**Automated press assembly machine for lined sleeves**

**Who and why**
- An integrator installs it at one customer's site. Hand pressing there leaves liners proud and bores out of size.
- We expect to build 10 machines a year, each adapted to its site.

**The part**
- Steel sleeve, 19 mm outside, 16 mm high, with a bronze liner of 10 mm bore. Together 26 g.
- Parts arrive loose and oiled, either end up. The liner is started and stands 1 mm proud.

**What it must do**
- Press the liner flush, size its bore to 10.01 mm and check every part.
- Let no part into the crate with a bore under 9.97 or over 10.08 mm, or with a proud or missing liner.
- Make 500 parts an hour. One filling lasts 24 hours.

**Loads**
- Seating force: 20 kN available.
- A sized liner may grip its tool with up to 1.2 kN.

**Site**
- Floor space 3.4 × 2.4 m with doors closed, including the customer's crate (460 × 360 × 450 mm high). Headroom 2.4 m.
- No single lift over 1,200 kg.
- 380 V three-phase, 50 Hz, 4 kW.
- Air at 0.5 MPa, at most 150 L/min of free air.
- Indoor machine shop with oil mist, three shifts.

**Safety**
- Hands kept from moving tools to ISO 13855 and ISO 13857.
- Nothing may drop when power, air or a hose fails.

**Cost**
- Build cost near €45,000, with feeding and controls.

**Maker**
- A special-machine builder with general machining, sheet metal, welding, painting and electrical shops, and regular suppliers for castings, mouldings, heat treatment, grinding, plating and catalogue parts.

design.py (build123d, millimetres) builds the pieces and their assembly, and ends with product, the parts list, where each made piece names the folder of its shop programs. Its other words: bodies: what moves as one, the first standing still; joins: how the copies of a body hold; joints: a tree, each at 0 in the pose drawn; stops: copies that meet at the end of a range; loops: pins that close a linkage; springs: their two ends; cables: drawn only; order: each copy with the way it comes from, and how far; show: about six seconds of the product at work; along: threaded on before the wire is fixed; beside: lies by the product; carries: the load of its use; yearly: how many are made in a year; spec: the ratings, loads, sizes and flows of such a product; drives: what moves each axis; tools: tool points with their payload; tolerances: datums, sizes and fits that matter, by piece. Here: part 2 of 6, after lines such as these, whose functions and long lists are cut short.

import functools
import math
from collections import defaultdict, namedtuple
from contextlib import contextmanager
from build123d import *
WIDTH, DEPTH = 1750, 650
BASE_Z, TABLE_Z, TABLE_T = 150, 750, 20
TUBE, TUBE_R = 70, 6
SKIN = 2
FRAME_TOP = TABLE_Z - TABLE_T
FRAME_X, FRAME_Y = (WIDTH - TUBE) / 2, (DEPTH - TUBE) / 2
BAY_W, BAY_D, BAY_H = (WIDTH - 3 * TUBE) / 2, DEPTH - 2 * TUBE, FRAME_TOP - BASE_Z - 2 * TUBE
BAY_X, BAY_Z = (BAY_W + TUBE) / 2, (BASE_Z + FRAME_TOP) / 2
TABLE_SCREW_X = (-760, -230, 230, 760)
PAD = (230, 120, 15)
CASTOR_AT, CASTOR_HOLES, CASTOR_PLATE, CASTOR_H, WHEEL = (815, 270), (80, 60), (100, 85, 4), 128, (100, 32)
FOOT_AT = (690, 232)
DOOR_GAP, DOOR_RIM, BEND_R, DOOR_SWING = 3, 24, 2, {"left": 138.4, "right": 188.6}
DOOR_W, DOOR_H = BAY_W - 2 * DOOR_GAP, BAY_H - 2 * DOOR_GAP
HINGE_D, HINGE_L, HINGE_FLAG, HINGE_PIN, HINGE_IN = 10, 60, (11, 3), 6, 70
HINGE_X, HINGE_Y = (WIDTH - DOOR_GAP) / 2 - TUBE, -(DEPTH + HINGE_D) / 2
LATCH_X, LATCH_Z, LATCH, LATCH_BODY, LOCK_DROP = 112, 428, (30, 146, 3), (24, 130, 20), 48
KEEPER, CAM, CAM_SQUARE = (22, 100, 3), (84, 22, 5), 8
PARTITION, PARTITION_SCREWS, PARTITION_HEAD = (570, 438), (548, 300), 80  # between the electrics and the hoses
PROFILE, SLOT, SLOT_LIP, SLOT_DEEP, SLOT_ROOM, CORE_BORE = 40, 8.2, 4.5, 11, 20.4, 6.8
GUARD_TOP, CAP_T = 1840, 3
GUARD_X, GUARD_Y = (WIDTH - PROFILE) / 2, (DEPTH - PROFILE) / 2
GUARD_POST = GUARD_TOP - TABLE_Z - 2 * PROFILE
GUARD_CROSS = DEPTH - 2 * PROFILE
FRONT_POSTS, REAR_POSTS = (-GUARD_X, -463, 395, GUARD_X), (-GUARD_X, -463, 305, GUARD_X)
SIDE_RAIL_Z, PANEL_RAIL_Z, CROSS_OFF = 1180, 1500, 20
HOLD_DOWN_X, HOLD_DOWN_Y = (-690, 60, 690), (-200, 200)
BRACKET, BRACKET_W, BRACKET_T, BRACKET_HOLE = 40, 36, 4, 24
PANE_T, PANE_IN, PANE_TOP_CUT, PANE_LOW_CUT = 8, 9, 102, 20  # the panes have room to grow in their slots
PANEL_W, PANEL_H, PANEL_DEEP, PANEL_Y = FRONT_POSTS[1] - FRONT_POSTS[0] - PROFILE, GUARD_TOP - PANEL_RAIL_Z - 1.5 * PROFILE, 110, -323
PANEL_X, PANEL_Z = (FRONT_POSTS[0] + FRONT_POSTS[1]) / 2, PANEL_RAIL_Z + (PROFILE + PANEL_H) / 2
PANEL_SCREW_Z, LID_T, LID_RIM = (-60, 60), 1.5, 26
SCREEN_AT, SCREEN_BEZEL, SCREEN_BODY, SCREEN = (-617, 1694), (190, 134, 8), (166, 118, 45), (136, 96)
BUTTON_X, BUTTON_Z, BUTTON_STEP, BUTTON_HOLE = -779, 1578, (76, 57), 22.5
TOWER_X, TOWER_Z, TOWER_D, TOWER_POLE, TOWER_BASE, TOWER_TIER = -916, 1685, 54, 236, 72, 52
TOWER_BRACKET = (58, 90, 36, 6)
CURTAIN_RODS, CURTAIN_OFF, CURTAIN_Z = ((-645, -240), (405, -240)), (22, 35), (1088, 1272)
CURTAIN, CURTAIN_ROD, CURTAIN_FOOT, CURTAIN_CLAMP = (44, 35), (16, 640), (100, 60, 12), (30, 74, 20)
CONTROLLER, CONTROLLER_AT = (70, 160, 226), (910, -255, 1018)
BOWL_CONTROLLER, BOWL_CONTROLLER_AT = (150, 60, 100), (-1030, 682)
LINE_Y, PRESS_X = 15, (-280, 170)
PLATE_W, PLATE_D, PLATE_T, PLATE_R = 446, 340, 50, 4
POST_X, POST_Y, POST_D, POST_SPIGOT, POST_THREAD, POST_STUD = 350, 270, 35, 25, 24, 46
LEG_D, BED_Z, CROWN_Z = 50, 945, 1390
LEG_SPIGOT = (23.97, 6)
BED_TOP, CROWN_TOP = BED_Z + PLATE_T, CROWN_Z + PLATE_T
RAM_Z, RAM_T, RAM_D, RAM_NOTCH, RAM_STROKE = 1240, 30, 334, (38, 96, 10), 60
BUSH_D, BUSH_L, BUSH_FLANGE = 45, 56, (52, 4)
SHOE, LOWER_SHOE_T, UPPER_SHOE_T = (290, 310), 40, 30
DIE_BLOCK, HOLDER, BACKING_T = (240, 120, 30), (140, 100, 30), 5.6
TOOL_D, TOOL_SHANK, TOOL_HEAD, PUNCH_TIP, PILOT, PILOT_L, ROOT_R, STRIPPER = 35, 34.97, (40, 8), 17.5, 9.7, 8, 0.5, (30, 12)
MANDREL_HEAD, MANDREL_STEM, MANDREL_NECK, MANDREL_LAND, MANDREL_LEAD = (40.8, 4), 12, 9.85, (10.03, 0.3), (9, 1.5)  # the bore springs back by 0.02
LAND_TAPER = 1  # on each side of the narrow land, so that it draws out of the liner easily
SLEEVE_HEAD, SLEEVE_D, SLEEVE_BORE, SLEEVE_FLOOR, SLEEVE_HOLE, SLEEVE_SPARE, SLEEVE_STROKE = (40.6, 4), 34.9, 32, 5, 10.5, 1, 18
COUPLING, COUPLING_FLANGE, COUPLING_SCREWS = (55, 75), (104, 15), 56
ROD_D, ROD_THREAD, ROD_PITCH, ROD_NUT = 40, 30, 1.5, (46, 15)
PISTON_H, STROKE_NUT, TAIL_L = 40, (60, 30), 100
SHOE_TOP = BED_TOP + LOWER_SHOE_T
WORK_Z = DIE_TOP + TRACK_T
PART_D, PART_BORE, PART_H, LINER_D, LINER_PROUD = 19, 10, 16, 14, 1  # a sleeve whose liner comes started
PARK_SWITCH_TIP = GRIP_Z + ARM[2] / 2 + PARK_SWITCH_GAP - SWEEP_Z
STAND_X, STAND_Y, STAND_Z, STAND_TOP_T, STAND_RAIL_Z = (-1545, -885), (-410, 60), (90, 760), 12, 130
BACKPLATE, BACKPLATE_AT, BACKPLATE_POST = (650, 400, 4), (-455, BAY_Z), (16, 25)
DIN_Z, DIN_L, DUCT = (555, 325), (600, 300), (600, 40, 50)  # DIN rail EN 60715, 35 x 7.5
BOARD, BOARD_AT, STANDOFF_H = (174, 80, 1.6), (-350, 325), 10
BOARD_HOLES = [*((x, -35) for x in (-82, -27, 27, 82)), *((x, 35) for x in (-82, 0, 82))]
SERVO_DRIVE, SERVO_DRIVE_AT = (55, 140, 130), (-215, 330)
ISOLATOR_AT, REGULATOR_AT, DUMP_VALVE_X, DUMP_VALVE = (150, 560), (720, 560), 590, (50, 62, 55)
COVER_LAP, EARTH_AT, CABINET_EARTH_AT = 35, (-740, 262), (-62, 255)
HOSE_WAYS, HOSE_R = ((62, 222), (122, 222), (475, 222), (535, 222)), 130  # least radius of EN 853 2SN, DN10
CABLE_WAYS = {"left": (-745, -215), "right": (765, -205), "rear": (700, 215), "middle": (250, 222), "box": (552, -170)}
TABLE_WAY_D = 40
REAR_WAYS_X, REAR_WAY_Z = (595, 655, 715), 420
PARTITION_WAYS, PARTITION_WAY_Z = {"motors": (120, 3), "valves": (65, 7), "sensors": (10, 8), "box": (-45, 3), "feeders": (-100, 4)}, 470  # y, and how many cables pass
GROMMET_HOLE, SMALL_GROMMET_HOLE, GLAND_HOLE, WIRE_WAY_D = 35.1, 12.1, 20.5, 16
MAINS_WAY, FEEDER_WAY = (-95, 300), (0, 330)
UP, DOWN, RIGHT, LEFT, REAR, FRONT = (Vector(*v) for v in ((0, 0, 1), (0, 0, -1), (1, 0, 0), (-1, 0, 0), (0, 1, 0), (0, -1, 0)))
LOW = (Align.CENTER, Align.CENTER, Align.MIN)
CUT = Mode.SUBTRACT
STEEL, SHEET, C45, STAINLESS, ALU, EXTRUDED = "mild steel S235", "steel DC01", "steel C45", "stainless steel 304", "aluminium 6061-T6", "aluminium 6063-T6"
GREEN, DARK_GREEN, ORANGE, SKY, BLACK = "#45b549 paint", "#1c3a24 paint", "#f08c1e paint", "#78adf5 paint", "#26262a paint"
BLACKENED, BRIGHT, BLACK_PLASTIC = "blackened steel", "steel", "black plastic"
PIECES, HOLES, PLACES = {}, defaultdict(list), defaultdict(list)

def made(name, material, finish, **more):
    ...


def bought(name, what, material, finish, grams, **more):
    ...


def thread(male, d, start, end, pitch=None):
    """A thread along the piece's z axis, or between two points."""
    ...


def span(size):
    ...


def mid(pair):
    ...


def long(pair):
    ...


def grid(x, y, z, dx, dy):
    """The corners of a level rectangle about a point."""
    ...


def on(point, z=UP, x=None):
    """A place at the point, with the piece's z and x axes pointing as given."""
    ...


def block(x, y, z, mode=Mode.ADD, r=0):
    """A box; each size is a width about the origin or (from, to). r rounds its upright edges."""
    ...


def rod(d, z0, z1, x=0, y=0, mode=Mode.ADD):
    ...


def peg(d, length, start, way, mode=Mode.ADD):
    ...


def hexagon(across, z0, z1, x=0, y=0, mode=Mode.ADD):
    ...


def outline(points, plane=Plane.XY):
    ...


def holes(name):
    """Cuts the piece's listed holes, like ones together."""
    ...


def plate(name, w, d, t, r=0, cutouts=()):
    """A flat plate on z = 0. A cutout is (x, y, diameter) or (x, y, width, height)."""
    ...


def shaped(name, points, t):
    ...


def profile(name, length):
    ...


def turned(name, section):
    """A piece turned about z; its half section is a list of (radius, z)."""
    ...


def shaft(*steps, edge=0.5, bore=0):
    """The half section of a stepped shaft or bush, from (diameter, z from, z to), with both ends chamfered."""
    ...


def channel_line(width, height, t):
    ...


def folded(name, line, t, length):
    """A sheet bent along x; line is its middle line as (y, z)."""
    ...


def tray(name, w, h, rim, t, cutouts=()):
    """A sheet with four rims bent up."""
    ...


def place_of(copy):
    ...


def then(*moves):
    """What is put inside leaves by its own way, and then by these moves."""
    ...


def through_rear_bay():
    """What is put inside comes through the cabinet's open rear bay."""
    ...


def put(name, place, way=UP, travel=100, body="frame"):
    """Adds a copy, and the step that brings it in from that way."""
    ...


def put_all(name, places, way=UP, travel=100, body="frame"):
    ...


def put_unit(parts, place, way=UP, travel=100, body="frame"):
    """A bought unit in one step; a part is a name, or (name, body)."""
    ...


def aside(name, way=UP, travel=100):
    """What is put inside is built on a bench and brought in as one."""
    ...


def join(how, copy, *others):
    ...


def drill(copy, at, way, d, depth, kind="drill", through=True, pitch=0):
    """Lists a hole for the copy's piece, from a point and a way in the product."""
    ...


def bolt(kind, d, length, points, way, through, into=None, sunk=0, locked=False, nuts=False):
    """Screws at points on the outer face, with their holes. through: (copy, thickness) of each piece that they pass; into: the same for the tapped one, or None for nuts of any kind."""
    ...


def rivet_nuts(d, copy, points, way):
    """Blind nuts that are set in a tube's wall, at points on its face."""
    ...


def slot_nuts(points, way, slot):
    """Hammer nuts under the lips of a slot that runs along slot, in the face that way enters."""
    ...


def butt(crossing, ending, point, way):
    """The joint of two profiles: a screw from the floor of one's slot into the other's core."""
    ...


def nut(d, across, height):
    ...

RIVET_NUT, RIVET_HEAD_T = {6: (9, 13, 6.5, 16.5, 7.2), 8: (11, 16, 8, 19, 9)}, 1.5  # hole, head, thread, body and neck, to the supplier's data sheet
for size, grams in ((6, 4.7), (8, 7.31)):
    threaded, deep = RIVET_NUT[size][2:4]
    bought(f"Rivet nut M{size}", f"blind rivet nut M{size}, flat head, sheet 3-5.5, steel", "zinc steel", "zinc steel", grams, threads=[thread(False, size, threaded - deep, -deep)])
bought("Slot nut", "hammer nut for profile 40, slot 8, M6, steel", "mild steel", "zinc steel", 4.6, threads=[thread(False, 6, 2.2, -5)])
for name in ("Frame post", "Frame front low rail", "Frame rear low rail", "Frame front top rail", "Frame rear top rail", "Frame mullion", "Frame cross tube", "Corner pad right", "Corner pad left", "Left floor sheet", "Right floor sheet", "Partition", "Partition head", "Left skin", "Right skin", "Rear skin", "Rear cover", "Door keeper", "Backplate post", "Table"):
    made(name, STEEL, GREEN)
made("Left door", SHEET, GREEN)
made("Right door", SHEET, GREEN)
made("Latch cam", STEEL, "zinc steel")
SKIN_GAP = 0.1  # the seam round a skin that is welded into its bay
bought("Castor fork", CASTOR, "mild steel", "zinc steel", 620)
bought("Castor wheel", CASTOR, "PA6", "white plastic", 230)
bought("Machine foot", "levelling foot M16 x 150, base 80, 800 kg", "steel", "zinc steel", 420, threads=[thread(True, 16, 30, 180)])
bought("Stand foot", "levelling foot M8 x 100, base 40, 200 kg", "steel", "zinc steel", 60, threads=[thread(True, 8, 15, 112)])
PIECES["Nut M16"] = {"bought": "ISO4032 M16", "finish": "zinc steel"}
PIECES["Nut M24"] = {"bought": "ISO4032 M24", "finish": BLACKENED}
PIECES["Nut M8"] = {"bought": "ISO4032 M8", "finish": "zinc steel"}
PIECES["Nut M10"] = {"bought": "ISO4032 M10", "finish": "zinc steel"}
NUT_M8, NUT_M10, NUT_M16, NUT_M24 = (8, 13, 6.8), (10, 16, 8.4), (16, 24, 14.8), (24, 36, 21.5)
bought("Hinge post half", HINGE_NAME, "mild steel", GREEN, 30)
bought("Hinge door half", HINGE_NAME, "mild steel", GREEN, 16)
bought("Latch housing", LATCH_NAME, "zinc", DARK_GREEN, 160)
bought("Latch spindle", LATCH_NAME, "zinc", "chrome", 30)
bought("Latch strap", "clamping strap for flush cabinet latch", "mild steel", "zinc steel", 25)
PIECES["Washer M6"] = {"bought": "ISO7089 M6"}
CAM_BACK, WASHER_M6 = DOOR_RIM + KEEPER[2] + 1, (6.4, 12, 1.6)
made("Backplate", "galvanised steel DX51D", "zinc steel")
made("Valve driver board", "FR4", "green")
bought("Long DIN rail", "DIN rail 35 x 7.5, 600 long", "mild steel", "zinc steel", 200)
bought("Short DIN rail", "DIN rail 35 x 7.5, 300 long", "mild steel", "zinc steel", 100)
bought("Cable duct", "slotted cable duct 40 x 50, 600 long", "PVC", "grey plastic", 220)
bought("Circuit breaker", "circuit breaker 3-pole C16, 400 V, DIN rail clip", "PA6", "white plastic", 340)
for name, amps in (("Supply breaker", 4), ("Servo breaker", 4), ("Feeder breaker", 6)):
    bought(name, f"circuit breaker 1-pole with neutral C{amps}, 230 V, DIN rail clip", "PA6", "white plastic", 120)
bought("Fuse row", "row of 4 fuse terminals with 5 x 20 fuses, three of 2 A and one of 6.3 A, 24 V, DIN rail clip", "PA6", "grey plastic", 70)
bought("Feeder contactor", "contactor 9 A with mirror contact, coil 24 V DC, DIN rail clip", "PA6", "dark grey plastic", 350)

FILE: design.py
bought("Pump contactor", "contactor 12 A with overload relay 5.5 to 8 A, coil 24 V DC, DIN rail clip", "PA6", "dark grey plastic", 520)
bought("Power supply", "power supply 24 V 240 W, 10 A, DIN rail clip", "aluminium", "aluminium", 1000)
bought("Safety relay", "two-channel safety relay 24 V with manual reset, DIN rail clip", "PA6", "yellow plastic", 210)
bought("PLC", "PLC 24 V, 36 inputs and one analogue, 24 transistor outputs, DIN rail clip", "ABS", "light grey plastic", 700)
bought("Terminal row", "row of 40 terminal blocks 2.5 mm2 with earth blocks, DIN rail clip", "PA6", "grey plastic", 360)
bought("Servo drive", "servo drive 220 V 200 W with safe torque off", "aluminium", "dark grey plastic", 800)
bought("Board standoff", "hexagon standoff M3 x 10, male and female", "brass", "brass", 2, threads=[thread(True, 3, 0, -5)])
bought("Isolator", "main isolator switch 3-pole 25 A, 400 V, door mounting", "PA6", "dark grey plastic", 170, threads=[thread(False, 22, 0, 10, 1)])
bought("Isolator handle", "isolator handle, red, lockable, 22 mm", "PA6", "red plastic", 60, threads=[thread(True, 22, 0, 11, 1)])
bought("Air regulator", "air filter, regulator and lubricator G1/4, 40 um, 5 bar, with gauge and pressure switch", "aluminium", "aluminium", 650)
bought("Dump valve", "lockable soft-start and exhaust solenoid valve 3/2, normally closed, G1/4, 24 V DC 3 W, with silencer", "aluminium", "aluminium", 420)
DEVICES = {  # x, width, height, depth
    "Circuit breaker": (-715, 54, 85, 70), "Supply breaker": (-678, 17.5, 85, 70), "Servo breaker": (-660, 17.5, 85, 70), "Feeder breaker": (-642, 17.5, 85, 70),
    "Pump contactor": (-608, 45, 120, 90), "Feeder contactor": (-560, 45, 78, 90), "Power supply": (-496, 63, 125, 110), "Fuse row": (-442, 25, 72, 56),
    "Safety relay": (-415, 23, 100, 115), "PLC": (-285, 220, 90, 80), "Terminal row": (-605, 250, 60, 48)}


def make_backplate():
    return plate("Backplate", *BACKPLATE, r=5)


def make_valve_driver_board():
    return plate("Valve driver board", *BOARD)


def din_rail(name, length):
    with BuildPart() as rail:
        half = [(13.5, 0), (13.5, 6.5), (17.5, 6.5), (17.5, 7.5), (12.5, 7.5), (12.5, 1)]
        extrude(outline([*half, *[(-y, z) for y, z in half[::-1]]], Plane.YZ), amount=length / 2, both=True)
        holes(name)
    return rail.part


def make_long_din_rail():
    return din_rail("Long DIN rail", DIN_L[0])


def make_short_din_rail():
    return din_rail("Short DIN rail", DIN_L[1])


def make_cable_duct():
    with BuildPart() as duct:
        block(DUCT[0], DUCT[1], (0, DUCT[2]))
        block(DUCT[0], DUCT[1] - 4, (2, DUCT[2]), CUT)
        with Locations((0, 0, 12)), GridLocations(30, 0, 19, 1):
            Box(14, DUCT[1], DUCT[2], align=LOW, mode=CUT)
        holes("Cable duct")
    return duct.part


def device(name):
    """A unit that clips on a DIN rail, with a step for its terminals above and below."""
    _, w, h, deep = DEVICES[name]
    with BuildPart() as unit:
        block(w, h, (3, 0.7 * deep))
        block(w, 0.55 * h, (0.7 * deep, deep))
        block(w, 28, (3, 7.5), CUT)
        block(w, 35, (6.5, 7.5), CUT)
    return unit.part


def make_circuit_breaker():
    return device("Circuit breaker")


def make_pump_contactor():
    return device("Pump contactor")


def make_supply_breaker():
    return device("Supply breaker")


def make_servo_breaker():
    return device("Servo breaker")


def make_feeder_breaker():
    return device("Feeder breaker")


def make_feeder_contactor():
    return device("Feeder contactor")


def make_fuse_row():
    return device("Fuse row")


def make_power_supply():
    return device("Power supply")


def make_safety_relay():
    return device("Safety relay")


def make_plc():
    return device("PLC")


def make_terminal_row():
    return device("Terminal row")


def make_servo_drive():
    w, h, deep = SERVO_DRIVE
    with BuildPart() as drive:
        block(w, h + 30, (0, 4))
        block(w, h, (4, deep))
        holes("Servo drive")
    return drive.part


def make_board_standoff():
    with BuildPart() as standoff:
        hexagon(5.5, 0, STANDOFF_H)
        rod(3, -5, 0)
        holes("Board standoff")
    return standoff.part


def make_isolator():
    with BuildPart() as switch:
        block(56, 70, (0, 62), r=3)
        rod(22, 0, 12, mode=CUT)
    return switch.part


def make_isolator_handle():
    with BuildPart() as handle:
        block(64, 64, (-6, 0), r=5)
        block(12, 56, (-30, -6), r=4)
        rod(22, 0, 11)
    return handle.part


def make_air_regulator():
    with BuildPart() as unit:
        block(130, 40, (0, 3))
        block(100, 40, (3, 55), r=3)
        for x in (-26, 26):
            peg(38, 85, (x, -20, 30), FRONT)
        peg(32, 45, (-26, 20, 30), REAR)
        rod(40, 55, 75, -26, 0)
        holes("Air regulator")
    return unit.part


def make_dump_valve():
    w, h, deep = DUMP_VALVE
    with BuildPart() as valve:
        block(w + 30, 40, (0, 3))
        block(w, h, (3, deep), r=3)
        block(22, (h / 2, h / 2 + 36), (15, 45), r=2)  # coil
        peg(20, 40, (0, -h / 2, 30), FRONT)  # silencer
        rod(28, deep, deep + 14)  # the knob that takes a padlock
        holes("Dump valve")
    return valve.part


SKIN_Y, SKIN_X = DEPTH / 2 - TUBE_R - 1, WIDTH / 2 - TUBE_R - 1
BACKPLATE_Y = SKIN_Y - SKIN - BACKPLATE_POST[1] - BACKPLATE[2]
COVER_FACE = DEPTH / 2 + RIVET_HEAD_T + SKIN
PARTITION_X, FLOOR_Z = TUBE / 2 + RIVET_HEAD_T, BASE_Z + TUBE - TUBE_R - 1
SIDES = (-1, 1)


def build_cabinet():
    low_z, top_z = BASE_Z + TUBE / 2, FRAME_TOP - TUBE / 2
    low, top, posts, mullions = {}, {}, {}, {}
    for v, word in zip(SIDES, ("front", "rear")):
        with aside(f"{word} frame", REAR * v, 100):
            low[v] = put(f"Frame {word} low rail", on((TUBE - WIDTH / 2, v * FRAME_Y, low_z), RIGHT))
            mullions[v] = put("Frame mullion", on((0, v * FRAME_Y, BAY_Z + v * BAY_H / 2), DOWN * v))
            top[v] = put(f"Frame {word} top rail", on((TUBE - WIDTH / 2, v * FRAME_Y, top_z), RIGHT))
            join("weld", mullions[v], low[v], top[v])
            for u in SIDES:
                posts[u, v] = put("Frame post", (u * FRAME_X, v * FRAME_Y, BASE_Z), RIGHT * u)
                join("weld", posts[u, v], low[v], top[v])
        if v < 0:
            cross = {(x, z): put("Frame cross tube", on((x, -BAY_D / 2, z), REAR), REAR) for x, z in [*((u * FRAME_X, z) for u in SIDES for z in (low_z, top_z)), (0, low_z), *((x, top_z) for x in PRESS_X)]}
    for (x, z), copy in cross.items():
        join("weld", copy, *(posts[x / FRAME_X, v] if abs(x) == FRAME_X else (low if z == low_z else top)[v] for v in SIDES))
    pads = {}
    for u in SIDES:
        floor = put("Left floor sheet" if u < 0 else "Right floor sheet", (u * BAY_X, 0, FLOOR_Z - SKIN), DOWN)
        join("weld", floor, low[-1], low[1], cross[0, low_z], cross[u * FRAME_X, low_z])
        for v in SIDES:
            centre = (u * (WIDTH - PAD[0]) / 2, v * (DEPTH - PAD[1]) / 2, BASE_Z - PAD[2])
            pads[u, v] = put("Corner pad right" if u == v else "Corner pad left", on(centre, UP, RIGHT * u), DOWN)
            join("weld", pads[u, v], posts[u, v], low[v])
        join("weld", put("Door keeper", on((u * (TUBE + KEEPER[0]) / 2, DOOR_RIM - DEPTH / 2, LATCH_Z - LOCK_DROP), REAR), FRONT), mullions[-1])
    side = {u: put("Left skin" if u < 0 else "Right skin", on((u * SKIN_X, 0, BAY_Z), LEFT * u), RIGHT * u) for u in SIDES}
    rear = put("Rear skin", on((-BAY_X, SKIN_Y, BAY_Z), FRONT), REAR)
    join("weld", rear, posts[-1, 1], mullions[1], low[1], top[1])
    for u in SIDES:
        join("weld", side[u], posts[u, -1], posts[u, 1], cross[u * FRAME_X, low_z], cross[u * FRAME_X, top_z])
    corners = [(BACKPLATE_AT[0] + u * (BACKPLATE[0] / 2 - 15), BACKPLATE_AT[1] + v * (BACKPLATE[1] / 2 - 15)) for u in SIDES for v in SIDES]
    studs = put_all("Backplate post", [on((x, SKIN_Y - SKIN, z), FRONT) for x, z in corners], FRONT)
    join("weld", rear, *studs, put("Cabinet earth stud", on((CABINET_EARTH_AT[0], SKIN_Y - SKIN, CABINET_EARTH_AT[1]), FRONT), FRONT))
    join("weld", put("Partition head", on((PARTITION_X - SKIN_GAP, 0, FRAME_TOP - PARTITION_HEAD / 2), LEFT)), top[-1], top[1])
    hang_doors(posts)  # the last welds before painting
    for x, y in HOSE_WAYS:
        drill(floor, (x, y, FLOOR_Z), DOWN, GROMMET_HOLE, SKIN)
        put("Grommet", (x, y, FLOOR_Z), UP, 20)
    for (u, v), pad in pads.items():
        x, y, under = u * CASTOR_AT[0], v * CASTOR_AT[1], BASE_Z - PAD[2]
        fork, _ = put_unit(["Castor fork", "Castor wheel"], on((x, y, under), UP, LEFT * u), RIGHT * u, 200)
        for w in SIDES:
            with then(REAR * w * 30, DOWN * 150):
                bolt("Cap", 8, 16, grid(x, y + w * CASTOR_HOLES[1] / 2, under - CASTOR_PLATE[2], CASTOR_HOLES[0], 0), UP, [(fork, CASTOR_PLATE[2])], (pad, PAD[2]))
        x, y = u * FOOT_AT[0], v * FOOT_AT[1]
        drill(pad, (x, y, BASE_Z), DOWN, 16, PAD[2], "tap")
        with aside(f"foot {u + 2}{v + 2}", DOWN, 60):
            put("Machine foot", (x, y, 0))
            put("Nut M16", (x, y, under - NUT_M16[2]))
    spots = {v: [Vector(x, v * FRAME_Y, FRAME_TOP) for x in TABLE_SCREW_X] for v in SIDES}
    for v in SIDES:
        rivet_nuts(8, top[v], spots[v], DOWN)
    table = put("Table", (0, 0, FRAME_TOP))
    bolt("Countersunk", 8, 40, [p + UP * TABLE_T for v in SIDES for p in spots[v]], DOWN, [(table, TABLE_T)])
    for spot in (*spots[-1], *spots[1]):  # room for the nuts' heads
        drill(table, spot, UP, RIVET_NUT[8][1] + 1, RIVET_HEAD_T + 0.5, through=False)
    for x, y in (*HOSE_WAYS, *CABLE_WAYS.values()):
        drill(table, (x, y, TABLE_Z), DOWN, TABLE_WAY_D, TABLE_T)
        put("Table grommet", (x, y, TABLE_Z), UP, 30)
    spot = Vector(MAINS_WAY[0], SKIN_Y, MAINS_WAY[1])
    drill(rear, spot, FRONT, GLAND_HOLE, SKIN)
    put("Mains gland", on(spot, REAR), REAR, 20)
    drill(side[-1], (-SKIN_X, *FEEDER_WAY), RIGHT, GROMMET_HOLE, SKIN)
    put("Grommet", on((-SKIN_X, *FEEDER_WAY), LEFT), LEFT, 20)
    drill(side[-1], (-SKIN_X, *ISOLATOR_AT), RIGHT, BUTTON_HOLE, SKIN)
    put("Isolator handle", on((-SKIN_X, *ISOLATOR_AT), RIGHT), LEFT, 20)
    with through_rear_bay():
        put("Gland nut", on(spot + FRONT * SKIN, FRONT), FRONT, 200)
        put("Isolator", on((SKIN - SKIN_X, *ISOLATOR_AT), RIGHT), RIGHT, 20)
    return table, studs, corners, (low[1], top[1], mullions)


bought("Grommet", "rubber grommet for a 35 mm hole, 35 x 28, 2 mm panel", "rubber", "black rubber", 5.3, flexible=True)
bought("Small grommet", "rubber grommet for a 12 mm hole, 12 x 8, 2 mm panel", "rubber", "black rubber", 0.95, flexible=True)
bought("Table grommet", "rubber sleeve grommet for a 40 mm hole, 40 x 32, 20 mm wall", "rubber", "black rubber", 16, flexible=True)
bought("Stand grommet", "rubber sleeve grommet for a 16 mm hole, 16 x 10, 12 mm wall", "rubber", "black rubber", 4, flexible=True)
bought("Cabinet earth stud", "weld stud M6 x 20 for the earth, with nuts and toothed washers", "mild steel", "copper", 11)
bought("Mains gland", "strain relief cable gland M20 x 1.5 for a 12 mm cord", "PA6", "light grey plastic", 13, threads=[thread(True, 20, 0, -9, 1.5)])
bought("Gland nut", "lock nut M20 x 1.5 for cable glands", "PA6", "light grey plastic", 2, threads=[thread(False, 20, 0, 6, 1.5)])
bought("Earth stud", "earth stud M6 with nuts and toothed washers", "brass", "brass", 12, threads=[thread(True, 6, 0, -6)])


GROMMET_LIP = 2.2


def grommet(hole, bore, flange, wall=SKIN, lip=GROMMET_LIP):
    with BuildPart() as part:
        for z in (0, -wall - lip):
            rod(flange, z, z + lip)
        fillet(part.edges().filter_by(GeomType.CIRCLE), 0.4 * lip)
        rod(hole, -wall, 0)
        rod(bore, -wall - lip, lip, mode=CUT)
        fillet(part.edges().filter_by(GeomType.CIRCLE).filter_by(lambda rim: abs(rim.radius - bore / 2) < 0.01), 0.2 * lip)
    return part.part


def make_grommet():
    return grommet(35, 28, 42)


def make_small_grommet():
    return grommet(12, 8, 16, lip=2)


def make_table_grommet():
    return grommet(TABLE_WAY_D, 32, 45, TABLE_T)


def make_stand_grommet():
    return grommet(WIRE_WAY_D, 10, 20, STAND_TOP_T)


def make_mains_gland():
    with BuildPart() as gland:
        rod(20, -9, 27)
        for z in ((0, 6), (8, 18)):
            hexagon(25, *z)
        rod(12.2, -9, 27, mode=CUT)
    return gland.part


def make_gland_nut():
    return nut(20, 26, 6)


def make_cabinet_earth_stud():
    with BuildPart() as stud:
        rod(7.5, 0, 1)
        rod(6, 0, 20)
        for z in ((2, 7), (9, 14)):
            hexagon(10, *z)
    return stud.part


def make_earth_stud():
    with BuildPart() as stud:
        rod(6, -6, 18)
        for z in ((0, 5), (7, 12)):
            hexagon(10, *z)
    return stud.part


def build_electrics(studs, corners):
    x0, y = BACKPLATE_AT[0], BACKPLATE_Y
    with then(RIGHT * (BAY_X - x0), REAR * DEPTH), aside("backplate", FRONT, 200):
        backplate = put("Backplate", on((x0, y + BACKPLATE[2], BAY_Z), FRONT))
        sheet = (backplate, BACKPLATE[2])
        for name, x, z, length in (("Long DIN rail", x0, DIN_Z[0], DIN_L[0]), ("Short DIN rail", DEVICES["Terminal row"][0], DIN_Z[1], DIN_L[1])):
            rail = put(name, on((x, y, z), FRONT), FRONT)
            bolt("Cap", 4, 8, [(x + u * (length / 2 - 8), y - 1, z) for u in SIDES], REAR, [(rail, 1)], sheet)
            for unit, (at, *_) in DEVICES.items():
                if (unit == "Terminal row") == (z == DIN_Z[1]):
                    join("clamp", put(unit, on((at, y, z), FRONT), RIGHT, 700), rail)
        duct = put("Cable duct", on((x0, y, BAY_Z), FRONT), FRONT)
        bolt("Cap", 4, 8, [(x0 + u * 285, y - 2, BAY_Z) for u in SIDES], REAR, [(duct, 2)], sheet)
        x, z = SERVO_DRIVE_AT
        drive = put("Servo drive", on((x, y, z), FRONT), FRONT)
        bolt("Cap", 4, 8, [(x, y - 4, z + v * (SERVO_DRIVE[1] / 2 + 8)) for v in SIDES], REAR, [(drive, 4)], sheet)
        x, z = BOARD_AT
        spots = [Vector(x + u, y, z + v) for u, v in BOARD_HOLES]
        standoffs = put_all("Board standoff", [on(p, FRONT) for p in spots], FRONT, 20)
        board = put("Valve driver board", on((x, y - STANDOFF_H, z), FRONT), FRONT)
        for spot, standoff in zip(spots, standoffs):
            drill(backplate, spot, REAR, 3, BACKPLATE[2], "tap")
            bolt("Cap", 3, 6, [spot + FRONT * (STANDOFF_H + BOARD[2])], REAR, [(board, BOARD[2])], (standoff, STANDOFF_H))
        drill(backplate, (EARTH_AT[0], y, EARTH_AT[1]), REAR, 6, BACKPLATE[2], "tap")
        put("Earth stud", on((EARTH_AT[0], y, EARTH_AT[1]), FRONT), FRONT, 20)
    with through_rear_bay():
        for (x, z), stud in zip(corners, studs):
            bolt("Cap", 6, 12, [(x, y, z)], REAR, [sheet], (stud, BACKPLATE_POST[1]))


def hang_doors(posts):
    for u, door in ((-1, "left door"), (1, "right door")):
        leaf = put(door.capitalize(), on((u * BAY_X, -DEPTH / 2, BAY_Z), REAR), FRONT, 100, door)
        for v in SIDES:
            fixed, moving = put_unit(["Hinge post half", ("Hinge door half", door)], on((u * HINGE_X, HINGE_Y, BAY_Z + v * (DOOR_H / 2 - HINGE_IN)), UP * u, RIGHT * u), FRONT, 20)
            join("weld", fixed, posts[u, -1])
            join("weld", moving, leaf)


def fit_latches():
    for u, door, lock in ((-1, "left door", "left latch"), (1, "right door", "right latch")):
        x, y = u * LATCH_X, -DEPTH / 2
        place = on((x, y, LATCH_Z), REAR)
        housing, spindle = put_unit(["Latch housing", ("Latch spindle", lock)], place, FRONT, 40, door)
        with through_rear_bay():
            strap = put("Latch strap", place, REAR, 40, door)
            bolt("Cap", 4, 8, [(x, y + LATCH_BODY[2] + 2, LATCH_Z + v * 15) for v in SIDES], FRONT, [(strap, 2)], (housing, LATCH_BODY[2]))
            cam = put("Latch cam", on((x, y + CAM_BACK, LATCH_Z - LOCK_DROP), REAR, LEFT * u), REAR, 20, lock)
            seat = place_of(cam).position + REAR * CAM[2]
            washer = put("Washer M6", on(seat, REAR), REAR, 20, lock)
            bolt("Cap", 6, 12, [seat + REAR * WASHER_M6[2]], FRONT, [(washer, WASHER_M6[2] + 0.2)], (spindle, CAM_BACK), locked=True)


def fit_partition(mullions):
    """It shuts the electrics in the left bay off from the hoses and the table's ways in the right one."""
    face = PARTITION_X + SKIN
    spots = {v: [Vector(TUBE / 2, v * PARTITION_SCREWS[0] / 2, BAY_Z + z) for z in span(PARTITION_SCREWS[1])] for v in SIDES}
    for v in SIDES:
        with through_rear_bay():
            rivet_nuts(6, mullions[v], spots[v], LEFT)
    with then(REAR * DEPTH), aside("partition", RIGHT, 20):
        partition = put("Partition", on((PARTITION_X, 0, BAY_Z), RIGHT))
        for y, _ in PARTITION_WAYS.values():
            drill(partition, (face, y, PARTITION_WAY_Z), LEFT, GROMMET_HOLE, SKIN)
            put("Grommet", on((face, y, PARTITION_WAY_Z), RIGHT), RIGHT, 20)
    for v in SIDES:
        with through_rear_bay():
            bolt("Button", 6, 20, [(face, p.Y, p.Z) for p in spots[v]], LEFT, [(partition, SKIN)])


def close_cabinet(low, top, mullions):
    fit_partition(mullions)
    face = COVER_FACE
    spots = [[Vector(BAY_X + k * 350, DEPTH / 2, BAY_Z + v * (BAY_H / 2 + COVER_LAP - 12)) for k in (-1, 0, 1)] for v in SIDES]
    for rail, row in zip((low, top), spots):
        rivet_nuts(6, rail, row, FRONT)
    with aside("rear cover", REAR):
        cover = put("Rear cover", on((BAY_X, face, BAY_Z), FRONT))
        for x in REAR_WAYS_X:
            drill(cover, (x, face, REAR_WAY_Z), FRONT, GROMMET_HOLE, SKIN)
            put("Grommet", on((x, face, REAR_WAY_Z), REAR), REAR, 20)
        x, z = REGULATOR_AT
        regulator = put("Air regulator", on((x, face, z), REAR, LEFT), REAR)
        bolt("Cap", 4, 12, [(x + u * 58, face + 3, z) for u in SIDES], FRONT, [(regulator, 3), (cover, SKIN)], nuts=True)
        dump = put("Dump valve", on((DUMP_VALVE_X, face, z), REAR, LEFT), REAR)
        bolt("Cap", 4, 12, [(DUMP_VALVE_X + u * (DUMP_VALVE[0] / 2 + 8), face + 3, z) for u in SIDES], FRONT, [(dump, 3), (cover, SKIN)], nuts=True)
    bolt("Button", 6, 20, [(p.X, face, p.Z) for row in spots for p in row], FRONT, [(cover, SKIN)])


# Guard: panes close the rear and the upper right side; the front is open, with a light curtain before the tools only, and the left end for the feeder
for name in ("Guard front sill", "Guard rear sill", "Guard side sill", "Guard front rail", "Guard rear rail", "Guard side rail", "Guard cross rail", "Guard post", "Guard panel post", "Guard side post", "Panel rail"):
    made(name, EXTRUDED, "aluminium")
for name in ("Side pane", "Rear left pane", "Rear middle pane", "Rear right pane"):
    made(name, "PC", "clear")
bought("Corner bracket", "die-cast corner bracket 40 x 40 for slot 8 profile", "aluminium", "aluminium", 36)
bought("End cap", "end cap 40 x 40 for slot 8 profile", "PA6", BLACK_PLASTIC, 6)
GUARD_RAIL = WIDTH - 2 * CAP_T
SIDE_PANE = (GUARD_CROSS, GUARD_TOP - SIDE_RAIL_Z - 1.5 * PROFILE)


def make_guard_front_sill():
    return profile("Guard front sill", GUARD_RAIL)


def make_guard_rear_sill():
    return profile("Guard rear sill", GUARD_RAIL)


def make_guard_side_sill():
    return profile("Guard side sill", GUARD_CROSS)


def make_guard_front_rail():
    return profile("Guard front rail", GUARD_RAIL)


def make_guard_rear_rail():
    return profile("Guard rear rail", GUARD_RAIL)


def make_guard_side_rail():
    return profile("Guard side rail", GUARD_CROSS)


def make_guard_cross_rail():
    return profile("Guard cross rail", GUARD_CROSS)


def make_guard_post():
    return profile("Guard post", GUARD_POST)


def make_guard_panel_post():
    return profile("Guard panel post", GUARD_POST)


def make_guard_side_post():
    return profile("Guard side post", GUARD_POST)


def make_panel_rail():
    return profile("Panel rail", PANEL_W)


def pane(name, width, height):
    """A pane for an opening: it reaches into the slots, and its corners clear the brackets and screws."""
    x, top, low = width / 2 + PANE_IN, height + PANE_IN, -SLOT_DEEP
    half = [(x - PANE_LOW_CUT, low), (x, low + PANE_LOW_CUT), (x, top - PANE_TOP_CUT), (x - PANE_TOP_CUT, top)]
    return shaped(name, [*half, *[(-u, v) for u, v in half[::-1]]], PANE_T)


def make_side_pane():
    return pane("Side pane", *SIDE_PANE)


def make_rear_left_pane():
    return pane("Rear left pane", long(REAR_POSTS[0:2]) - PROFILE, GUARD_POST)


def make_rear_middle_pane():
    return pane("Rear middle pane", long(REAR_POSTS[1:3]) - PROFILE, GUARD_POST)


def make_rear_right_pane():
    return pane("Rear right pane", long(REAR_POSTS[2:4]) - PROFILE, GUARD_POST)


def make_corner_bracket():
    with BuildPart() as bracket:
        extrude(outline([(0, 0), (BRACKET, 0), (BRACKET, BRACKET_T), (BRACKET_T, BRACKET), (0, BRACKET)], Plane.XZ), amount=BRACKET_W / 2, both=True)
        block((BRACKET_T, BRACKET), BRACKET_W - 6, (BRACKET_T, BRACKET), CUT)
        holes("Corner bracket")
    return bracket.part


def make_end_cap():
    with BuildPart() as cap:
        block(PROFILE, PROFILE, (0, CAP_T), r=2)
        rod(CORE_BORE + 0.08, -8, 0)
    return cap.part


# Operator panel and what hangs on the guard
made("Panel box", SHEET, "#2b2428 paint")
made("Panel lid", SHEET, BLACK)
made("Tower bracket", STEEL, BLACK)
TOUCH = "touch screen 5.7 inch, 24 V 7 W"
bought("Touch screen case", TOUCH, "ABS", "#303038 plastic", 600)
bought("Touch screen glass", TOUCH, "glass", "#8f93ad plastic", 60)
BARREL = [thread(True, 22, 0, 14, 1)]
bought("Start button", "push button head 22 mm, lit blue 24 V", "PC", "#5b9be6 plastic", 20, threads=BARREL)
bought("Reset button", "push button head 22 mm, lit yellow 24 V", "PC", "#f5a623 plastic", 20, threads=BARREL)
bought("Pump button", "push button head 22 mm, black", "PA6", "dark grey plastic", 20, threads=BARREL)
bought("Selector", "selector switch head 22 mm, 3 positions", "PA6", BLACK_PLASTIC, 24, threads=BARREL)
bought("Emergency stop button", "emergency stop button 22 mm, 40 mm head, twist release", "PA6", "red plastic", 36, threads=BARREL)
bought("Button ring", "front ring for 22 mm buttons", "zinc", "chrome", 6)
bought("Stop collar", "yellow collar 60 mm for emergency stop", "PA6", "yellow plastic", 5)
bought("Contact block", "contact block with ring nut for 22 mm heads, 2 contacts, 24 V 3 A", "PA6", "dark grey plastic", 35, threads=[thread(False, 22, 0, 13, 1)])
TOWER = "signal tower 54 mm on a pole, red and green, 24 V 3 W"
for name, material, finish, grams in (("Tower pole", "aluminium", "aluminium", 90), ("Tower base", "ABS", "white plastic", 90), ("Tower green lamp", "PC", "#2f9f86 plastic", 50), ("Tower red lamp", "PC", "#d8405a plastic", 50)):
    bought(name, TOWER, material, finish, grams)
FEEDER_CONTROLLER = "twin vibratory feeder controller 220 V 5 A"
bought("Controller case", FEEDER_CONTROLLER, "mild steel", "#f7a52b paint", 1900)
bought("Controller front", FEEDER_CONTROLLER, "aluminium", "#d5d5ea paint", 90)
bought("Controller knobs", FEEDER_CONTROLLER, "ABS", BLACK_PLASTIC, 60)
HOPPER_CONTROLLER = "hopper feeder controller 220 V 3 A"
bought("Stand controller case", HOPPER_CONTROLLER, "mild steel", "#b9b3b8 paint", 800)
bought("Stand controller knobs", HOPPER_CONTROLLER, "ABS", BLACK_PLASTIC, 30)
PANEL_WAY, TOWER_WAY = Vector(CABLE_WAYS["left"][0], PANEL_Y + PANEL_DEEP - 34, PANEL_Z - PANEL_H / 2), Vector(PANEL_X - PANEL_W / 2, PANEL_Y + PANEL_DEEP - 45, PANEL_Z)
PANEL_LID_LINE = channel_line(PANEL_W + 2 * LID_T, LID_RIM, LID_T)
TOWER_BRACKET_LINE = [(-TOWER_BRACKET[0], TOWER_BRACKET[3] / 2), (-TOWER_BRACKET[3] / 2, TOWER_BRACKET[3] / 2), (-TOWER_BRACKET[3] / 2, TOWER_BRACKET[1])]


def make_panel_box():
    return tray("Panel box", PANEL_W, PANEL_H, PANEL_DEEP, SKIN, [(SCREEN_AT[0] - PANEL_X, PANEL_Z - SCREEN_AT[1], SCREEN_BODY[0] + 1, SCREEN_BODY[1] + 1)])


def make_panel_lid():
    return folded("Panel lid", PANEL_LID_LINE, LID_T, PANEL_H - 4)


def make_tower_bracket():
    return folded("Tower bracket", TOWER_BRACKET_LINE, TOWER_BRACKET[3], TOWER_BRACKET[2])


def make_touch_screen_case():
    with BuildPart() as case:
        block(*SCREEN_BEZEL[:2], (-SCREEN_BEZEL[2], 0), r=5)
        chamfer(case.faces().sort_by(Axis.Z)[0].edges(), 2)
        block(*SCREEN_BODY[:2], (0, SCREEN_BODY[2]), r=3)
        block(*SCREEN, (-SCREEN_BEZEL[2], 3 - SCREEN_BEZEL[2]), CUT)
        holes("Touch screen case")
    return case.part


def make_touch_screen_glass():
    with BuildPart() as glass:
        block(*SCREEN, (1.5 - SCREEN_BEZEL[2], 3 - SCREEN_BEZEL[2]))
    return glass.part


RING_T = 2


def button(d, height):
    with BuildPart() as head:
        rod(d, -RING_T - height, -RING_T)
        fillet(head.edges().sort_by(Axis.Z)[0], 3)
        rod(22, -RING_T, 14)
    return head.part


def make_start_button():
    return button(25, 12)


def make_reset_button():
    return button(25, 12)


def make_pump_button():
    return button(25, 10)


def make_selector():
    with BuildPart() as head:
        add(button(25, 7))
        block(6, 26, (-24, -RING_T - 4), r=2)
    return head.part


def make_emergency_stop_button():
    with BuildPart() as head:
        rod(40, -34, -20)
        fillet(head.edges().sort_by(Axis.Z)[0], 7)
        rod(28, -20, -RING_T)
        rod(22, -RING_T, 14)
    return head.part


def make_button_ring():
    return turned("Button ring", [(11.1, 0), (15.5, 0), (15.5, -8), (13, -9), (13, -RING_T), (11.1, -RING_T)])


def make_stop_collar():
    return turned("Stop collar", [(11.1, 0), (30, 0), (30, -RING_T), (11.1, -RING_T)])


def make_contact_block():
    with BuildPart() as contacts:
        rod(30, 0, 14)
        block(30, 40, (14, 46), r=2)
        rod(22, 0, 13.5, mode=CUT)
    return contacts.part


def make_tower_pole():
    with BuildPart() as pole:
        rod(20, 0, TOWER_POLE)
        holes("Tower pole")
    return pole.part


def make_tower_base():
    with BuildPart() as base:
        rod(TOWER_D, TOWER_POLE, TOWER_POLE + TOWER_BASE)
        fillet(base.edges().sort_by(Axis.Z)[0], 8)
    return base.part


def make_tower_green_lamp():
    with BuildPart() as lamp:
        rod(TOWER_D, TOWER_POLE + TOWER_BASE, TOWER_POLE + TOWER_BASE + TOWER_TIER)
        chamfer(lamp.edges().filter_by(GeomType.CIRCLE), 1.5)
    return lamp.part


def make_tower_red_lamp():
    with BuildPart() as lamp:
        rod(TOWER_D, TOWER_POLE + TOWER_BASE + TOWER_TIER, TOWER_POLE + TOWER_BASE + 2 * TOWER_TIER + 14)
        fillet(lamp.edges().sort_by(Axis.Z)[-1], 8)
    return lamp.part


def make_controller_case():
    w, deep, h = CONTROLLER
    slot = -GUARD_Y - CONTROLLER_AT[1]
    with BuildPart() as case:
        block(w, deep, h, r=2)
        block((-w / 2, 3 - w / 2), (slot - 18, slot + 18), h + 50)  # lugs
        block((w / 2 - 1, w / 2), (-30, 65), (-85, 10), CUT)  # the recess of the rating plate
        block(w - 10, (-deep / 2, 2 - deep / 2), h - 12, CUT)
        holes("Controller case")
    return case.part


def make_controller_front():
    w, deep, h = CONTROLLER
    with BuildPart() as front:
        block(w - 10, (0.5 - deep / 2, 2 - deep / 2), h - 12)
        with Locations((0, 0.5 - deep / 2, 22), (0, 0.5 - deep / 2, -52)):
            Box(w, 1, 2, mode=CUT)
    return front.part


def make_controller_knobs():
    w, deep, h = CONTROLLER
    y = 0.5 - deep / 2
    with BuildPart() as knobs:
        for z in ((94, 106), (-50, -22), (-106, -98)):
            block(w - 12, (y - 1, y), z)
        block((-w / 2 + 6, -w / 2 + 7), (y - 1, y), (-106, 106))
        for z in (76, 50):
            block((-w / 2 + 6, -14), (y - 1, y), (z - 1, z + 1))
            peg(17, 14, (-14, y, z), FRONT)
        for x, z, width, height in ((14, 64, 16, 34), (0, -78, 22, 16)):
            block((-w / 2 + 6, x), (y - 1, y), (z - 0.5, z + 0.5))
            block((x - width / 2, x + width / 2), (y - 5, y), (z - height / 2, z + height / 2))
        for x in (-14, 14):
            peg(16, 10, (x, y, -36), FRONT)
    return knobs.part


def make_stand_controller_case():
    w, deep, h = BOWL_CONTROLLER
    with BuildPart() as case:
        block(w, (-deep, 0), h, r=3)
        block(w - 30, (-3, 0), (0, mid((STAND_Z[1] - PROFILE, STAND_Z[1])) - BOWL_CONTROLLER_AT[1] + 12))
        holes("Stand controller case")
    return case.part


def make_stand_controller_knobs():
    y = -BOWL_CONTROLLER[1]
    with BuildPart() as knobs:
        peg(26, 16, (36, y, -8), FRONT)
        block((-24, -6), (y - 5, y), (-20, 10))
        peg(14, 6, (-15, y, 30), FRONT)
        block((-15, 36), (y - 0.5, y), (-8.5, -7.5))
        block((-15.5, -14.5), (y - 0.5, y), (0, 30))
    return knobs.part


def bracket(x, y, way):
    """A bracket under the top rail, on the face of the post at x, y that looks this way."""
    corner = Vector(x, y, GUARD_TOP - PROFILE) + way * PROFILE / 2
    up, back = corner + way * BRACKET_HOLE, corner + DOWN * BRACKET_HOLE
    outward = Vector(0, y).normalized() if way.X else Vector(x, 0).normalized()
    slot_nuts([up], UP, way)
    slot_nuts([back], -way, UP)
    copy = put("Corner bracket", on(corner, DOWN, way), outward, 60)
    with then(DOWN * 20, outward * 100):
        bolt("Cap", 6, 12, [up + DOWN * BRACKET_T], UP, [(copy, BRACKET_T)])
    with then(way * 20, outward * 100):
        bolt("Cap", 6, 12, [back + way * BRACKET_T], -way, [(copy, BRACKET_T)])

def build_guard(table):
    sill_z, foot_z, rail_z = TABLE_Z + PROFILE / 2, TABLE_Z + PROFILE, GUARD_TOP - PROFILE / 2
    rows = {-1: FRONT_POSTS, 1: REAR_POSTS}
    kinds = {(-1, 0): "Guard panel post", (-1, 1): "Guard panel post", (-1, 3): "Guard side post", (1, 3): "Guard side post"}
    sills, rails, posts = {}, {}, {}
    with aside("guard", UP, 1300):
        for v, word in ((-1, "front"), (1, "rear")):
            y = v * GUARD_Y
            with aside(f"guard {word}", REAR * v, 100):
                sills[v] = put(f"Guard {word} sill", on((-GUARD_RAIL / 2, y, sill_z), RIGHT))
                for k, x in enumerate(rows[v]):
                    posts[v, k] = put(kinds.get((v, k), "Guard post"), on((x, y, foot_z), UP, LEFT if (v, k) in ((-1, 1), (1, 3)) else RIGHT))
                    butt(sills[v], posts[v, k], (x, y, sill_z), UP)
                if v > 0:
                    for k, name in enumerate(("Rear left pane", "Rear middle pane", "Rear right pane")):
                        put(name, on((mid(REAR_POSTS[k:k + 2]), y + PANE_T / 2, foot_z), FRONT), UP, 1100)
                else:
                    rail = put("Panel rail", on((PANEL_X - PANEL_W / 2, y, PANEL_RAIL_Z), RIGHT), FRONT)
                    for k, way in enumerate((RIGHT, LEFT)):
                        butt(posts[v, k], rail, (FRONT_POSTS[k], y, PANEL_RAIL_Z), way)
                rails[v] = put(f"Guard {word} rail", on((-GUARD_RAIL / 2, y, rail_z), RIGHT))
                for k, x in enumerate(rows[v]):
                    butt(rails[v], posts[v, k], (x, y, rail_z), DOWN)
                for u in SIDES:
                    for copy, z in ((sills[v], sill_z), (rails[v], rail_z)):
                        join("press", put("End cap", on((u * GUARD_RAIL / 2, y, z), RIGHT * u), RIGHT * u, 20), copy)
            if v < 0:
                spots = [*((x + CROSS_OFF, rail_z) for x in FRONT_POSTS[1:3]), (GUARD_X, SIDE_RAIL_Z)]
                cross = [put("Guard cross rail", on((x, -GUARD_CROSS / 2, z), REAR), REAR) for x, z in spots]
                put("Side pane", on((GUARD_X - PANE_T / 2, 0, SIDE_RAIL_Z + PROFILE / 2), RIGHT), REAR, 650)
            for copy, (x, z) in zip(cross, spots):
                butt(rails[v] if z == rail_z else posts[v, 3], copy, (x, y, z), FRONT * v)
        for u in SIDES:
            put("Guard side rail", on((u * GUARD_X, -GUARD_CROSS / 2, rail_z), REAR))
            for v in SIDES:
                bracket(u * GUARD_X, v * GUARD_Y, FRONT * v)
        for x, way in zip(REAR_POSTS, (RIGHT, RIGHT, RIGHT, LEFT)):
            bracket(x, GUARD_Y, way)
        for way in (LEFT, RIGHT):
            bracket(FRONT_POSTS[2], -GUARD_Y, way)
    bolt("Cap", 8, 45, [(x, -GUARD_Y, foot_z) for x in HOLD_DOWN_X], DOWN, [(sills[-1], PROFILE)], (table, TABLE_T), sunk=SLOT_DEEP)
    for v in SIDES:
        side = put("Guard side sill", on((v * GUARD_X, -GUARD_CROSS / 2, sill_z), REAR), RIGHT * v, 8)
        bolt("Cap", 8, 45, [(v * GUARD_X, y, foot_z) for y in HOLD_DOWN_Y], DOWN, [(side, PROFILE)], (table, TABLE_T), sunk=SLOT_DEEP)
    for x in HOLD_DOWN_X:  # the rear sill lies under its panes, so brackets hold it from inside
        corner = Vector(x, GUARD_Y - PROFILE / 2, TABLE_Z)
        back = corner + UP * PROFILE / 2
        slot_nuts([back], REAR, RIGHT)
        copy = put("Sill bracket", on(corner, UP, FRONT), (FRONT + UP).normalized(), 30)
        bolt("Cap", 6, 12, [back + FRONT * BRACKET_T], REAR, [(copy, BRACKET_T)])
        bolt("Cap", 6, 12, [corner + FRONT * BRACKET_HOLE + UP * BRACKET_T], DOWN, [(copy, BRACKET_T)], (table, TABLE_T))


bought("Sill bracket", "die-cast foot bracket 40 x 32 for slot 8 profile", "aluminium", "aluminium", 30)


def make_sill_bracket():
    with BuildPart() as foot_bracket:
        block((0, BRACKET), BRACKET_W, (0, BRACKET_T))
        block((0, BRACKET_T), BRACKET_W, (0, 32))
        holes("Sill bracket")
    return foot_bracket.part


PIECES["Clinch nut M4"] = {"bought": "CLINCH M4"}
CLINCH_M4 = (5.4, 7.9)


def make_clinch_nut_m4():
    shank, body = (d / 2 for d in CLINCH_M4)
    return turned("Clinch nut M4", [(2, -0.9), (shank, -0.9), (shank, 0), (body, 0), (body, 2), (2, 2)])


def lid_screws(side):
    return [Vector(PANEL_X + side * PANEL_W / 2, PANEL_Y + PANEL_DEEP - 12, PANEL_Z + z) for z in PANEL_SCREW_Z]


def fill_panel():
    box = put("Panel box", on((PANEL_X, PANEL_Y, PANEL_Z), REAR))
    x, z = SCREEN_AT
    case, _ = put_unit(["Touch screen case", "Touch screen glass"], on((x, PANEL_Y, z), REAR), FRONT, 80)
    bolt("Cap", 3, 6, [(x + u * 89, PANEL_Y + SKIN, z + v * 45) for u in SIDES for v in SIDES], FRONT, [(box, SKIN)], (case, SCREEN_BEZEL[2]))  # into the bezel's brass inserts
    for u in SIDES:
        for spot in lid_screws(u):
            drill(box, spot, LEFT * u, CLINCH_M4[0], SKIN)
            join("press", put("Clinch nut M4", on(spot + LEFT * u * SKIN, LEFT * u), LEFT * u, 15), box)
    heads = {(0, 3): "Start button", (0, 2): "Reset button", (0, 1): "Selector", (0, 0): "Selector", (1, 0): "Pump button", (2, 0): "Reset button", (3, 0): "Emergency stop button"}
    for (i, k), name in heads.items():
        spot = Vector(BUTTON_X + i * BUTTON_STEP[0], PANEL_Y, BUTTON_Z + k * BUTTON_STEP[1])
        drill(box, spot, REAR, BUTTON_HOLE, SKIN)
        put("Stop collar" if i == 3 else "Button ring", on(spot, REAR), FRONT, 20)
        put(name, on(spot, REAR), FRONT, 30)
        put("Contact block", on(spot + REAR * SKIN, REAR), REAR, 30)
    return box


def build_panel():
    spots = {u: [Vector(PANEL_X + u * PANEL_W / 2, -GUARD_Y, PANEL_Z + z) for z in PANEL_SCREW_Z] for u in SIDES}
    for u in SIDES:
        slot_nuts(spots[u], RIGHT * u, UP)
    with aside("operator panel", FRONT, 150):
        box = fill_panel()
    for name, spot, way, d in (("Grommet", PANEL_WAY, DOWN, GROMMET_HOLE), ("Small grommet", TOWER_WAY, LEFT, SMALL_GROMMET_HOLE)):
        drill(box, spot, -way, d, SKIN)
        put(name, on(spot, way), way, 20)
    for u in SIDES:
        with then(REAR * 150, UP * 400):
            bolt("Button", 6, 10, [p + LEFT * u * SKIN for p in spots[u]], RIGHT * u, [(box, SKIN)])
    back = PANEL_Y + PANEL_DEEP
    lid = put("Panel lid", on((PANEL_X, back + LID_T + BEND_R, PANEL_Z + PANEL_H / 2 - 2), FRONT, DOWN), REAR, 40)
    for u in SIDES:
        with then(UP * 300 if u > 0 else LEFT * 100):
            bolt("Button", 4, 6, [p + RIGHT * u * LID_T for p in lid_screws(u)], LEFT * u, [(lid, LID_T)])
    _, drop, wide, t = TOWER_BRACKET
    spots = [Vector(-WIDTH / 2, -GUARD_Y, TOWER_Z - z) for z in (drop - 52, drop - 14)]
    slot_nuts(spots, RIGHT, UP)
    holder = put("Tower bracket", on((-WIDTH / 2, -GUARD_Y - wide / 2, TOWER_Z), DOWN, REAR), LEFT)
    bolt("Cap", 6, 16, [p + LEFT * t for p in spots], RIGHT, [(holder, t)])
    pole, *_ = put_unit(["Tower pole", "Tower base", "Tower green lamp", "Tower red lamp"], (TOWER_X, -GUARD_Y, TOWER_Z))
    bolt("Cap", 8, 20, [(TOWER_X, -GUARD_Y, TOWER_Z - t)], UP, [(holder, t)], (pole, TOWER_POLE))
    spots = [Vector(WIDTH / 2, -GUARD_Y, CONTROLLER_AT[2] + v * (CONTROLLER[2] / 2 + 14)) for v in SIDES]
    slot_nuts(spots, LEFT, UP)
    case, *_ = put_unit(["Controller case", "Controller front", "Controller knobs"], CONTROLLER_AT, RIGHT)
    bolt("Cap", 6, 12, [p + RIGHT * 3 for p in spots], LEFT, [(case, 3)])


# Light curtain
made("Curtain foot", STEEL, BLACK)
made("Curtain rod", "hardened shaft steel", "chrome")
made("Curtain clamp", ALU, "aluminium")
for name, word in (("Curtain sender", "sender"), ("Curtain receiver", "receiver")):
    bought(name, f"safety light curtain {word}, type 4, 160 mm field, 24 V", "aluminium", "#fb9d23 paint", 380)
CURTAIN_ROD_SECTION = shaft((CURTAIN_ROD[0], 0, CURTAIN_ROD[1]))


def make_curtain_foot():
    return plate("Curtain foot", *CURTAIN_FOOT, r=5)


def make_curtain_rod():
    return turned("Curtain rod", CURTAIN_ROD_SECTION)


def make_curtain_clamp():
    return plate("Curtain clamp", (-CURTAIN_CLAMP[0] / 2 - 3, CURTAIN_CLAMP[1] - CURTAIN_CLAMP[0] / 2 - 3), CURTAIN_CLAMP[0], CURTAIN_CLAMP[2], r=6)


def curtain(name, side):
    with BuildPart() as unit:
        block(*CURTAIN, (0, long(CURTAIN_Z)), r=4)
        with Locations((side * CURTAIN[0] / 2, 0, long(CURTAIN_Z) / 2)):
            Box(3, 16, long(CURTAIN_Z) - 20, mode=CUT)  # window
        holes(name)
    return unit.part


def make_curtain_sender():
    return curtain("Curtain sender", 1)


def make_curtain_receiver():
    return curtain("Curtain receiver", -1)


def build_curtain(table):
    toward, high = Vector(*CURTAIN_OFF).normalized(), CURTAIN_CLAMP[2]
    for (x, y), name in zip(CURTAIN_RODS, ("Curtain sender", "Curtain receiver")):
        centre = Vector(x + CURTAIN_OFF[0], y + CURTAIN_OFF[1])
        with aside(name.lower()):
            base = put("Curtain foot", (x, y, TABLE_Z))
            pole = put("Curtain rod", (x, y, TABLE_Z + CURTAIN_FOOT[2]))
            bolt("Countersunk", 8, 30, [(x, y, TABLE_Z)], UP, [(base, CURTAIN_FOOT[2])], (pole, CURTAIN_ROD[1]))
            for z in (CURTAIN_Z[0] - high, CURTAIN_Z[1]):
                clamp = put("Curtain clamp", on((x, y, z), UP, toward), UP, 400)
                drill(clamp, (x, y, z + high), DOWN, CURTAIN_ROD[0] + 0.25, high)
                rim = Vector(x, y, z + high / 2) - toward * (CURTAIN_CLAMP[0] / 2 + 3)
                drill(clamp, rim, toward, 6, 11, "tap")
                put("Set screw M6x10", on(rim, -toward), -toward, 20)
                if z < CURTAIN_Z[0]:
                    unit = put(name, centre + UP * CURTAIN_Z[0], REAR)
                    bolt("Cap", 6, 30, [centre + UP * z], UP, [(clamp, high)], (unit, 50))
                else:
                    drill(unit, centre + UP * z, DOWN, 6, 12, "tap", False)
                    put("Cap screw M6x30", centre + UP * (z + high), UP, 35)
        bolt("Cap", 8, 25, grid(x, y, TABLE_Z + CURTAIN_FOOT[2], CURTAIN_FOOT[0] - 24, 0), DOWN, [(base, CURTAIN_FOOT[2])], (table, TABLE_T))


# Presses
made("Press leg", C45, BLACKENED)
made("Bed", STEEL, BLACK)
made("Crown", STEEL, BLACK)
made("Moving plate", STEEL, "#453d40 paint")
bought("Guide bush", "self-lubricating flanged guide bush 35 x 45 x 60, bronze with graphite plugs", "bronze", "bronze", 320)
made("Lower shoe", STEEL, "#66574f paint")
made("Upper shoe", STEEL, BRIGHT)
made("Die block", C45, BLACKENED)
made("Punch holder", C45, BLACKENED)
made("Backing plate", "tool steel O1", BRIGHT)
made("Die", "tool steel O1", BRIGHT)
made("Punch", "tool steel O1", BRIGHT)
made("Sizing mandrel", "tool steel O1", BRIGHT)
made("Mandrel holder", C45, BLACKENED)
made("Stripper sleeve", "alloy steel 42CrMo4", BLACKENED)
bought("Die spring", "compression die spring ISO 10243 red, 32 x 16, free length 127, 93 N/mm", "spring steel", "red paint", 280)  # 1360 N with the sleeve out, 3030 N with it in
made("Rod cover", STAINLESS, "stainless steel")
made("Rod cover cap", STAINLESS, "stainless steel")
made("Switch bar", STEEL, BLACKENED)
POST_L = CROWN_Z - BED_TOP
POST_END = PLATE_T + POST_STUD
made("Press post", "hardened shaft steel", "chrome", threads=[thread(True, POST_THREAD, -POST_END, 2 - PLATE_T), thread(True, POST_THREAD, POST_L + POST_END, POST_L + PLATE_T - 2)])
made("Rod coupling", C45, BLACKENED)
made("Stroke nut", C45, BLACKENED)
bought("Stripper", "polyurethane stripper sleeve 30 x 17 x 13", "TPU", "#b5462a rubber", 7)
bought("Rod nut", "thin hexagon nut M30 x 1.5", "steel", BLACKENED, 120, threads=[thread(False, ROD_THREAD, 0, ROD_NUT[1], ROD_PITCH)])
for name, tip in (("Proximity switch", -1), ("Park switch", PARK_SWITCH_TIP)):
    bought(name, "inductive proximity switch M12, 4 mm, 24 V PNP", "brass", "nickel", 30, threads=[thread(True, 12, tip, tip + 37, 1)])
bought("Workpiece", "steel sleeve 19 x 14 x 16", "steel", "zinc steel", 16, prop=True)
bought("Workpiece liner", "bronze liner 14 x 10 x 16", "bronze", "bronze", 10, prop=True)

LEG_SECTION = shaft((LEG_SPIGOT[0], -LEG_SPIGOT[1], 0), (LEG_D, 0, BED_Z - TABLE_Z), edge=1)
POST_SECTION = shaft((POST_THREAD, -POST_END, 8 - PLATE_T), (POST_SPIGOT - 0.04, 8 - PLATE_T, 0), (POST_D, 0, POST_L), (POST_SPIGOT - 0.04, POST_L, POST_L + PLATE_T - 8), (POST_THREAD, POST_L + PLATE_T - 8, POST_L + POST_END), edge=2)
GUIDE_BUSH_SECTION = shaft((BUSH_D - 0.2, -BUSH_L, -RAM_T - 1), (BUSH_D + 0.07, -RAM_T, 0), (BUSH_FLANGE[0], 0, BUSH_FLANGE[1]), bore=POST_D + 0.12)  # pressing in closes the bore by 0.06
COUPLING_SECTION = shaft((COUPLING_FLANGE[0], 0, COUPLING_FLANGE[1]), (COUPLING[0], COUPLING_FLANGE[1], COUPLING[1]), edge=1)
STROKE_NUT_SECTION = shaft((STROKE_NUT[0], 0, STROKE_NUT[1]), edge=1)
DIE_H = WORK_Z - SHOE_TOP
DIE_SECTION = [*shaft((TOOL_SHANK, 0, DIE_H + 2))[:-1], (PART_D / 2 + 0.75, DIE_H + 2), (PART_D / 2 + 0.25, DIE_H + 1.5), (PART_D / 2 + 0.25, DIE_H), (0, DIE_H)]
HOLDER_Z = RAM_Z - UPPER_SHOE_T - BACKING_T - HOLDER[2]
PUNCH_L = HOLDER_Z + HOLDER[2] - WORK_Z - PART_H
PUNCH_SECTION = shaft((TOOL_HEAD[0], 0, TOOL_HEAD[1]), (TOOL_SHANK, TOOL_HEAD[1], PUNCH_L - STRIPPER[1]), (PUNCH_TIP, PUNCH_L - STRIPPER[1], PUNCH_L), (PILOT, PUNCH_L, PUNCH_L + PILOT_L), edge=1)
SLEEVE_TOP, SPRING_SEAT, MANDREL_L = MANDREL_HEAD[1] + SLEEVE_SPARE, PUNCH_L - SLEEVE_FLOOR, PUNCH_L + SLEEVE_STROKE
NECK_START, LAND_END = SPRING_SEAT - 2 * SLEEVE_SPARE, MANDREL_L - MANDREL_LEAD[1]
LAND_START = LAND_END - MANDREL_LAND[1]
MANDREL_SHANK = [(0, 0), (MANDREL_HEAD[0] / 2 - 0.5, 0), (MANDREL_HEAD[0] / 2, 0.5), (MANDREL_HEAD[0] / 2, MANDREL_HEAD[1]), (MANDREL_STEM / 2, MANDREL_HEAD[1]), (MANDREL_STEM / 2, NECK_START)]
MANDREL_NOSE = [(MANDREL_LAND[0] / 2, LAND_END), (MANDREL_NECK / 2, LAND_END + LAND_TAPER), (MANDREL_LEAD[0] / 2, MANDREL_L), (0, MANDREL_L)]
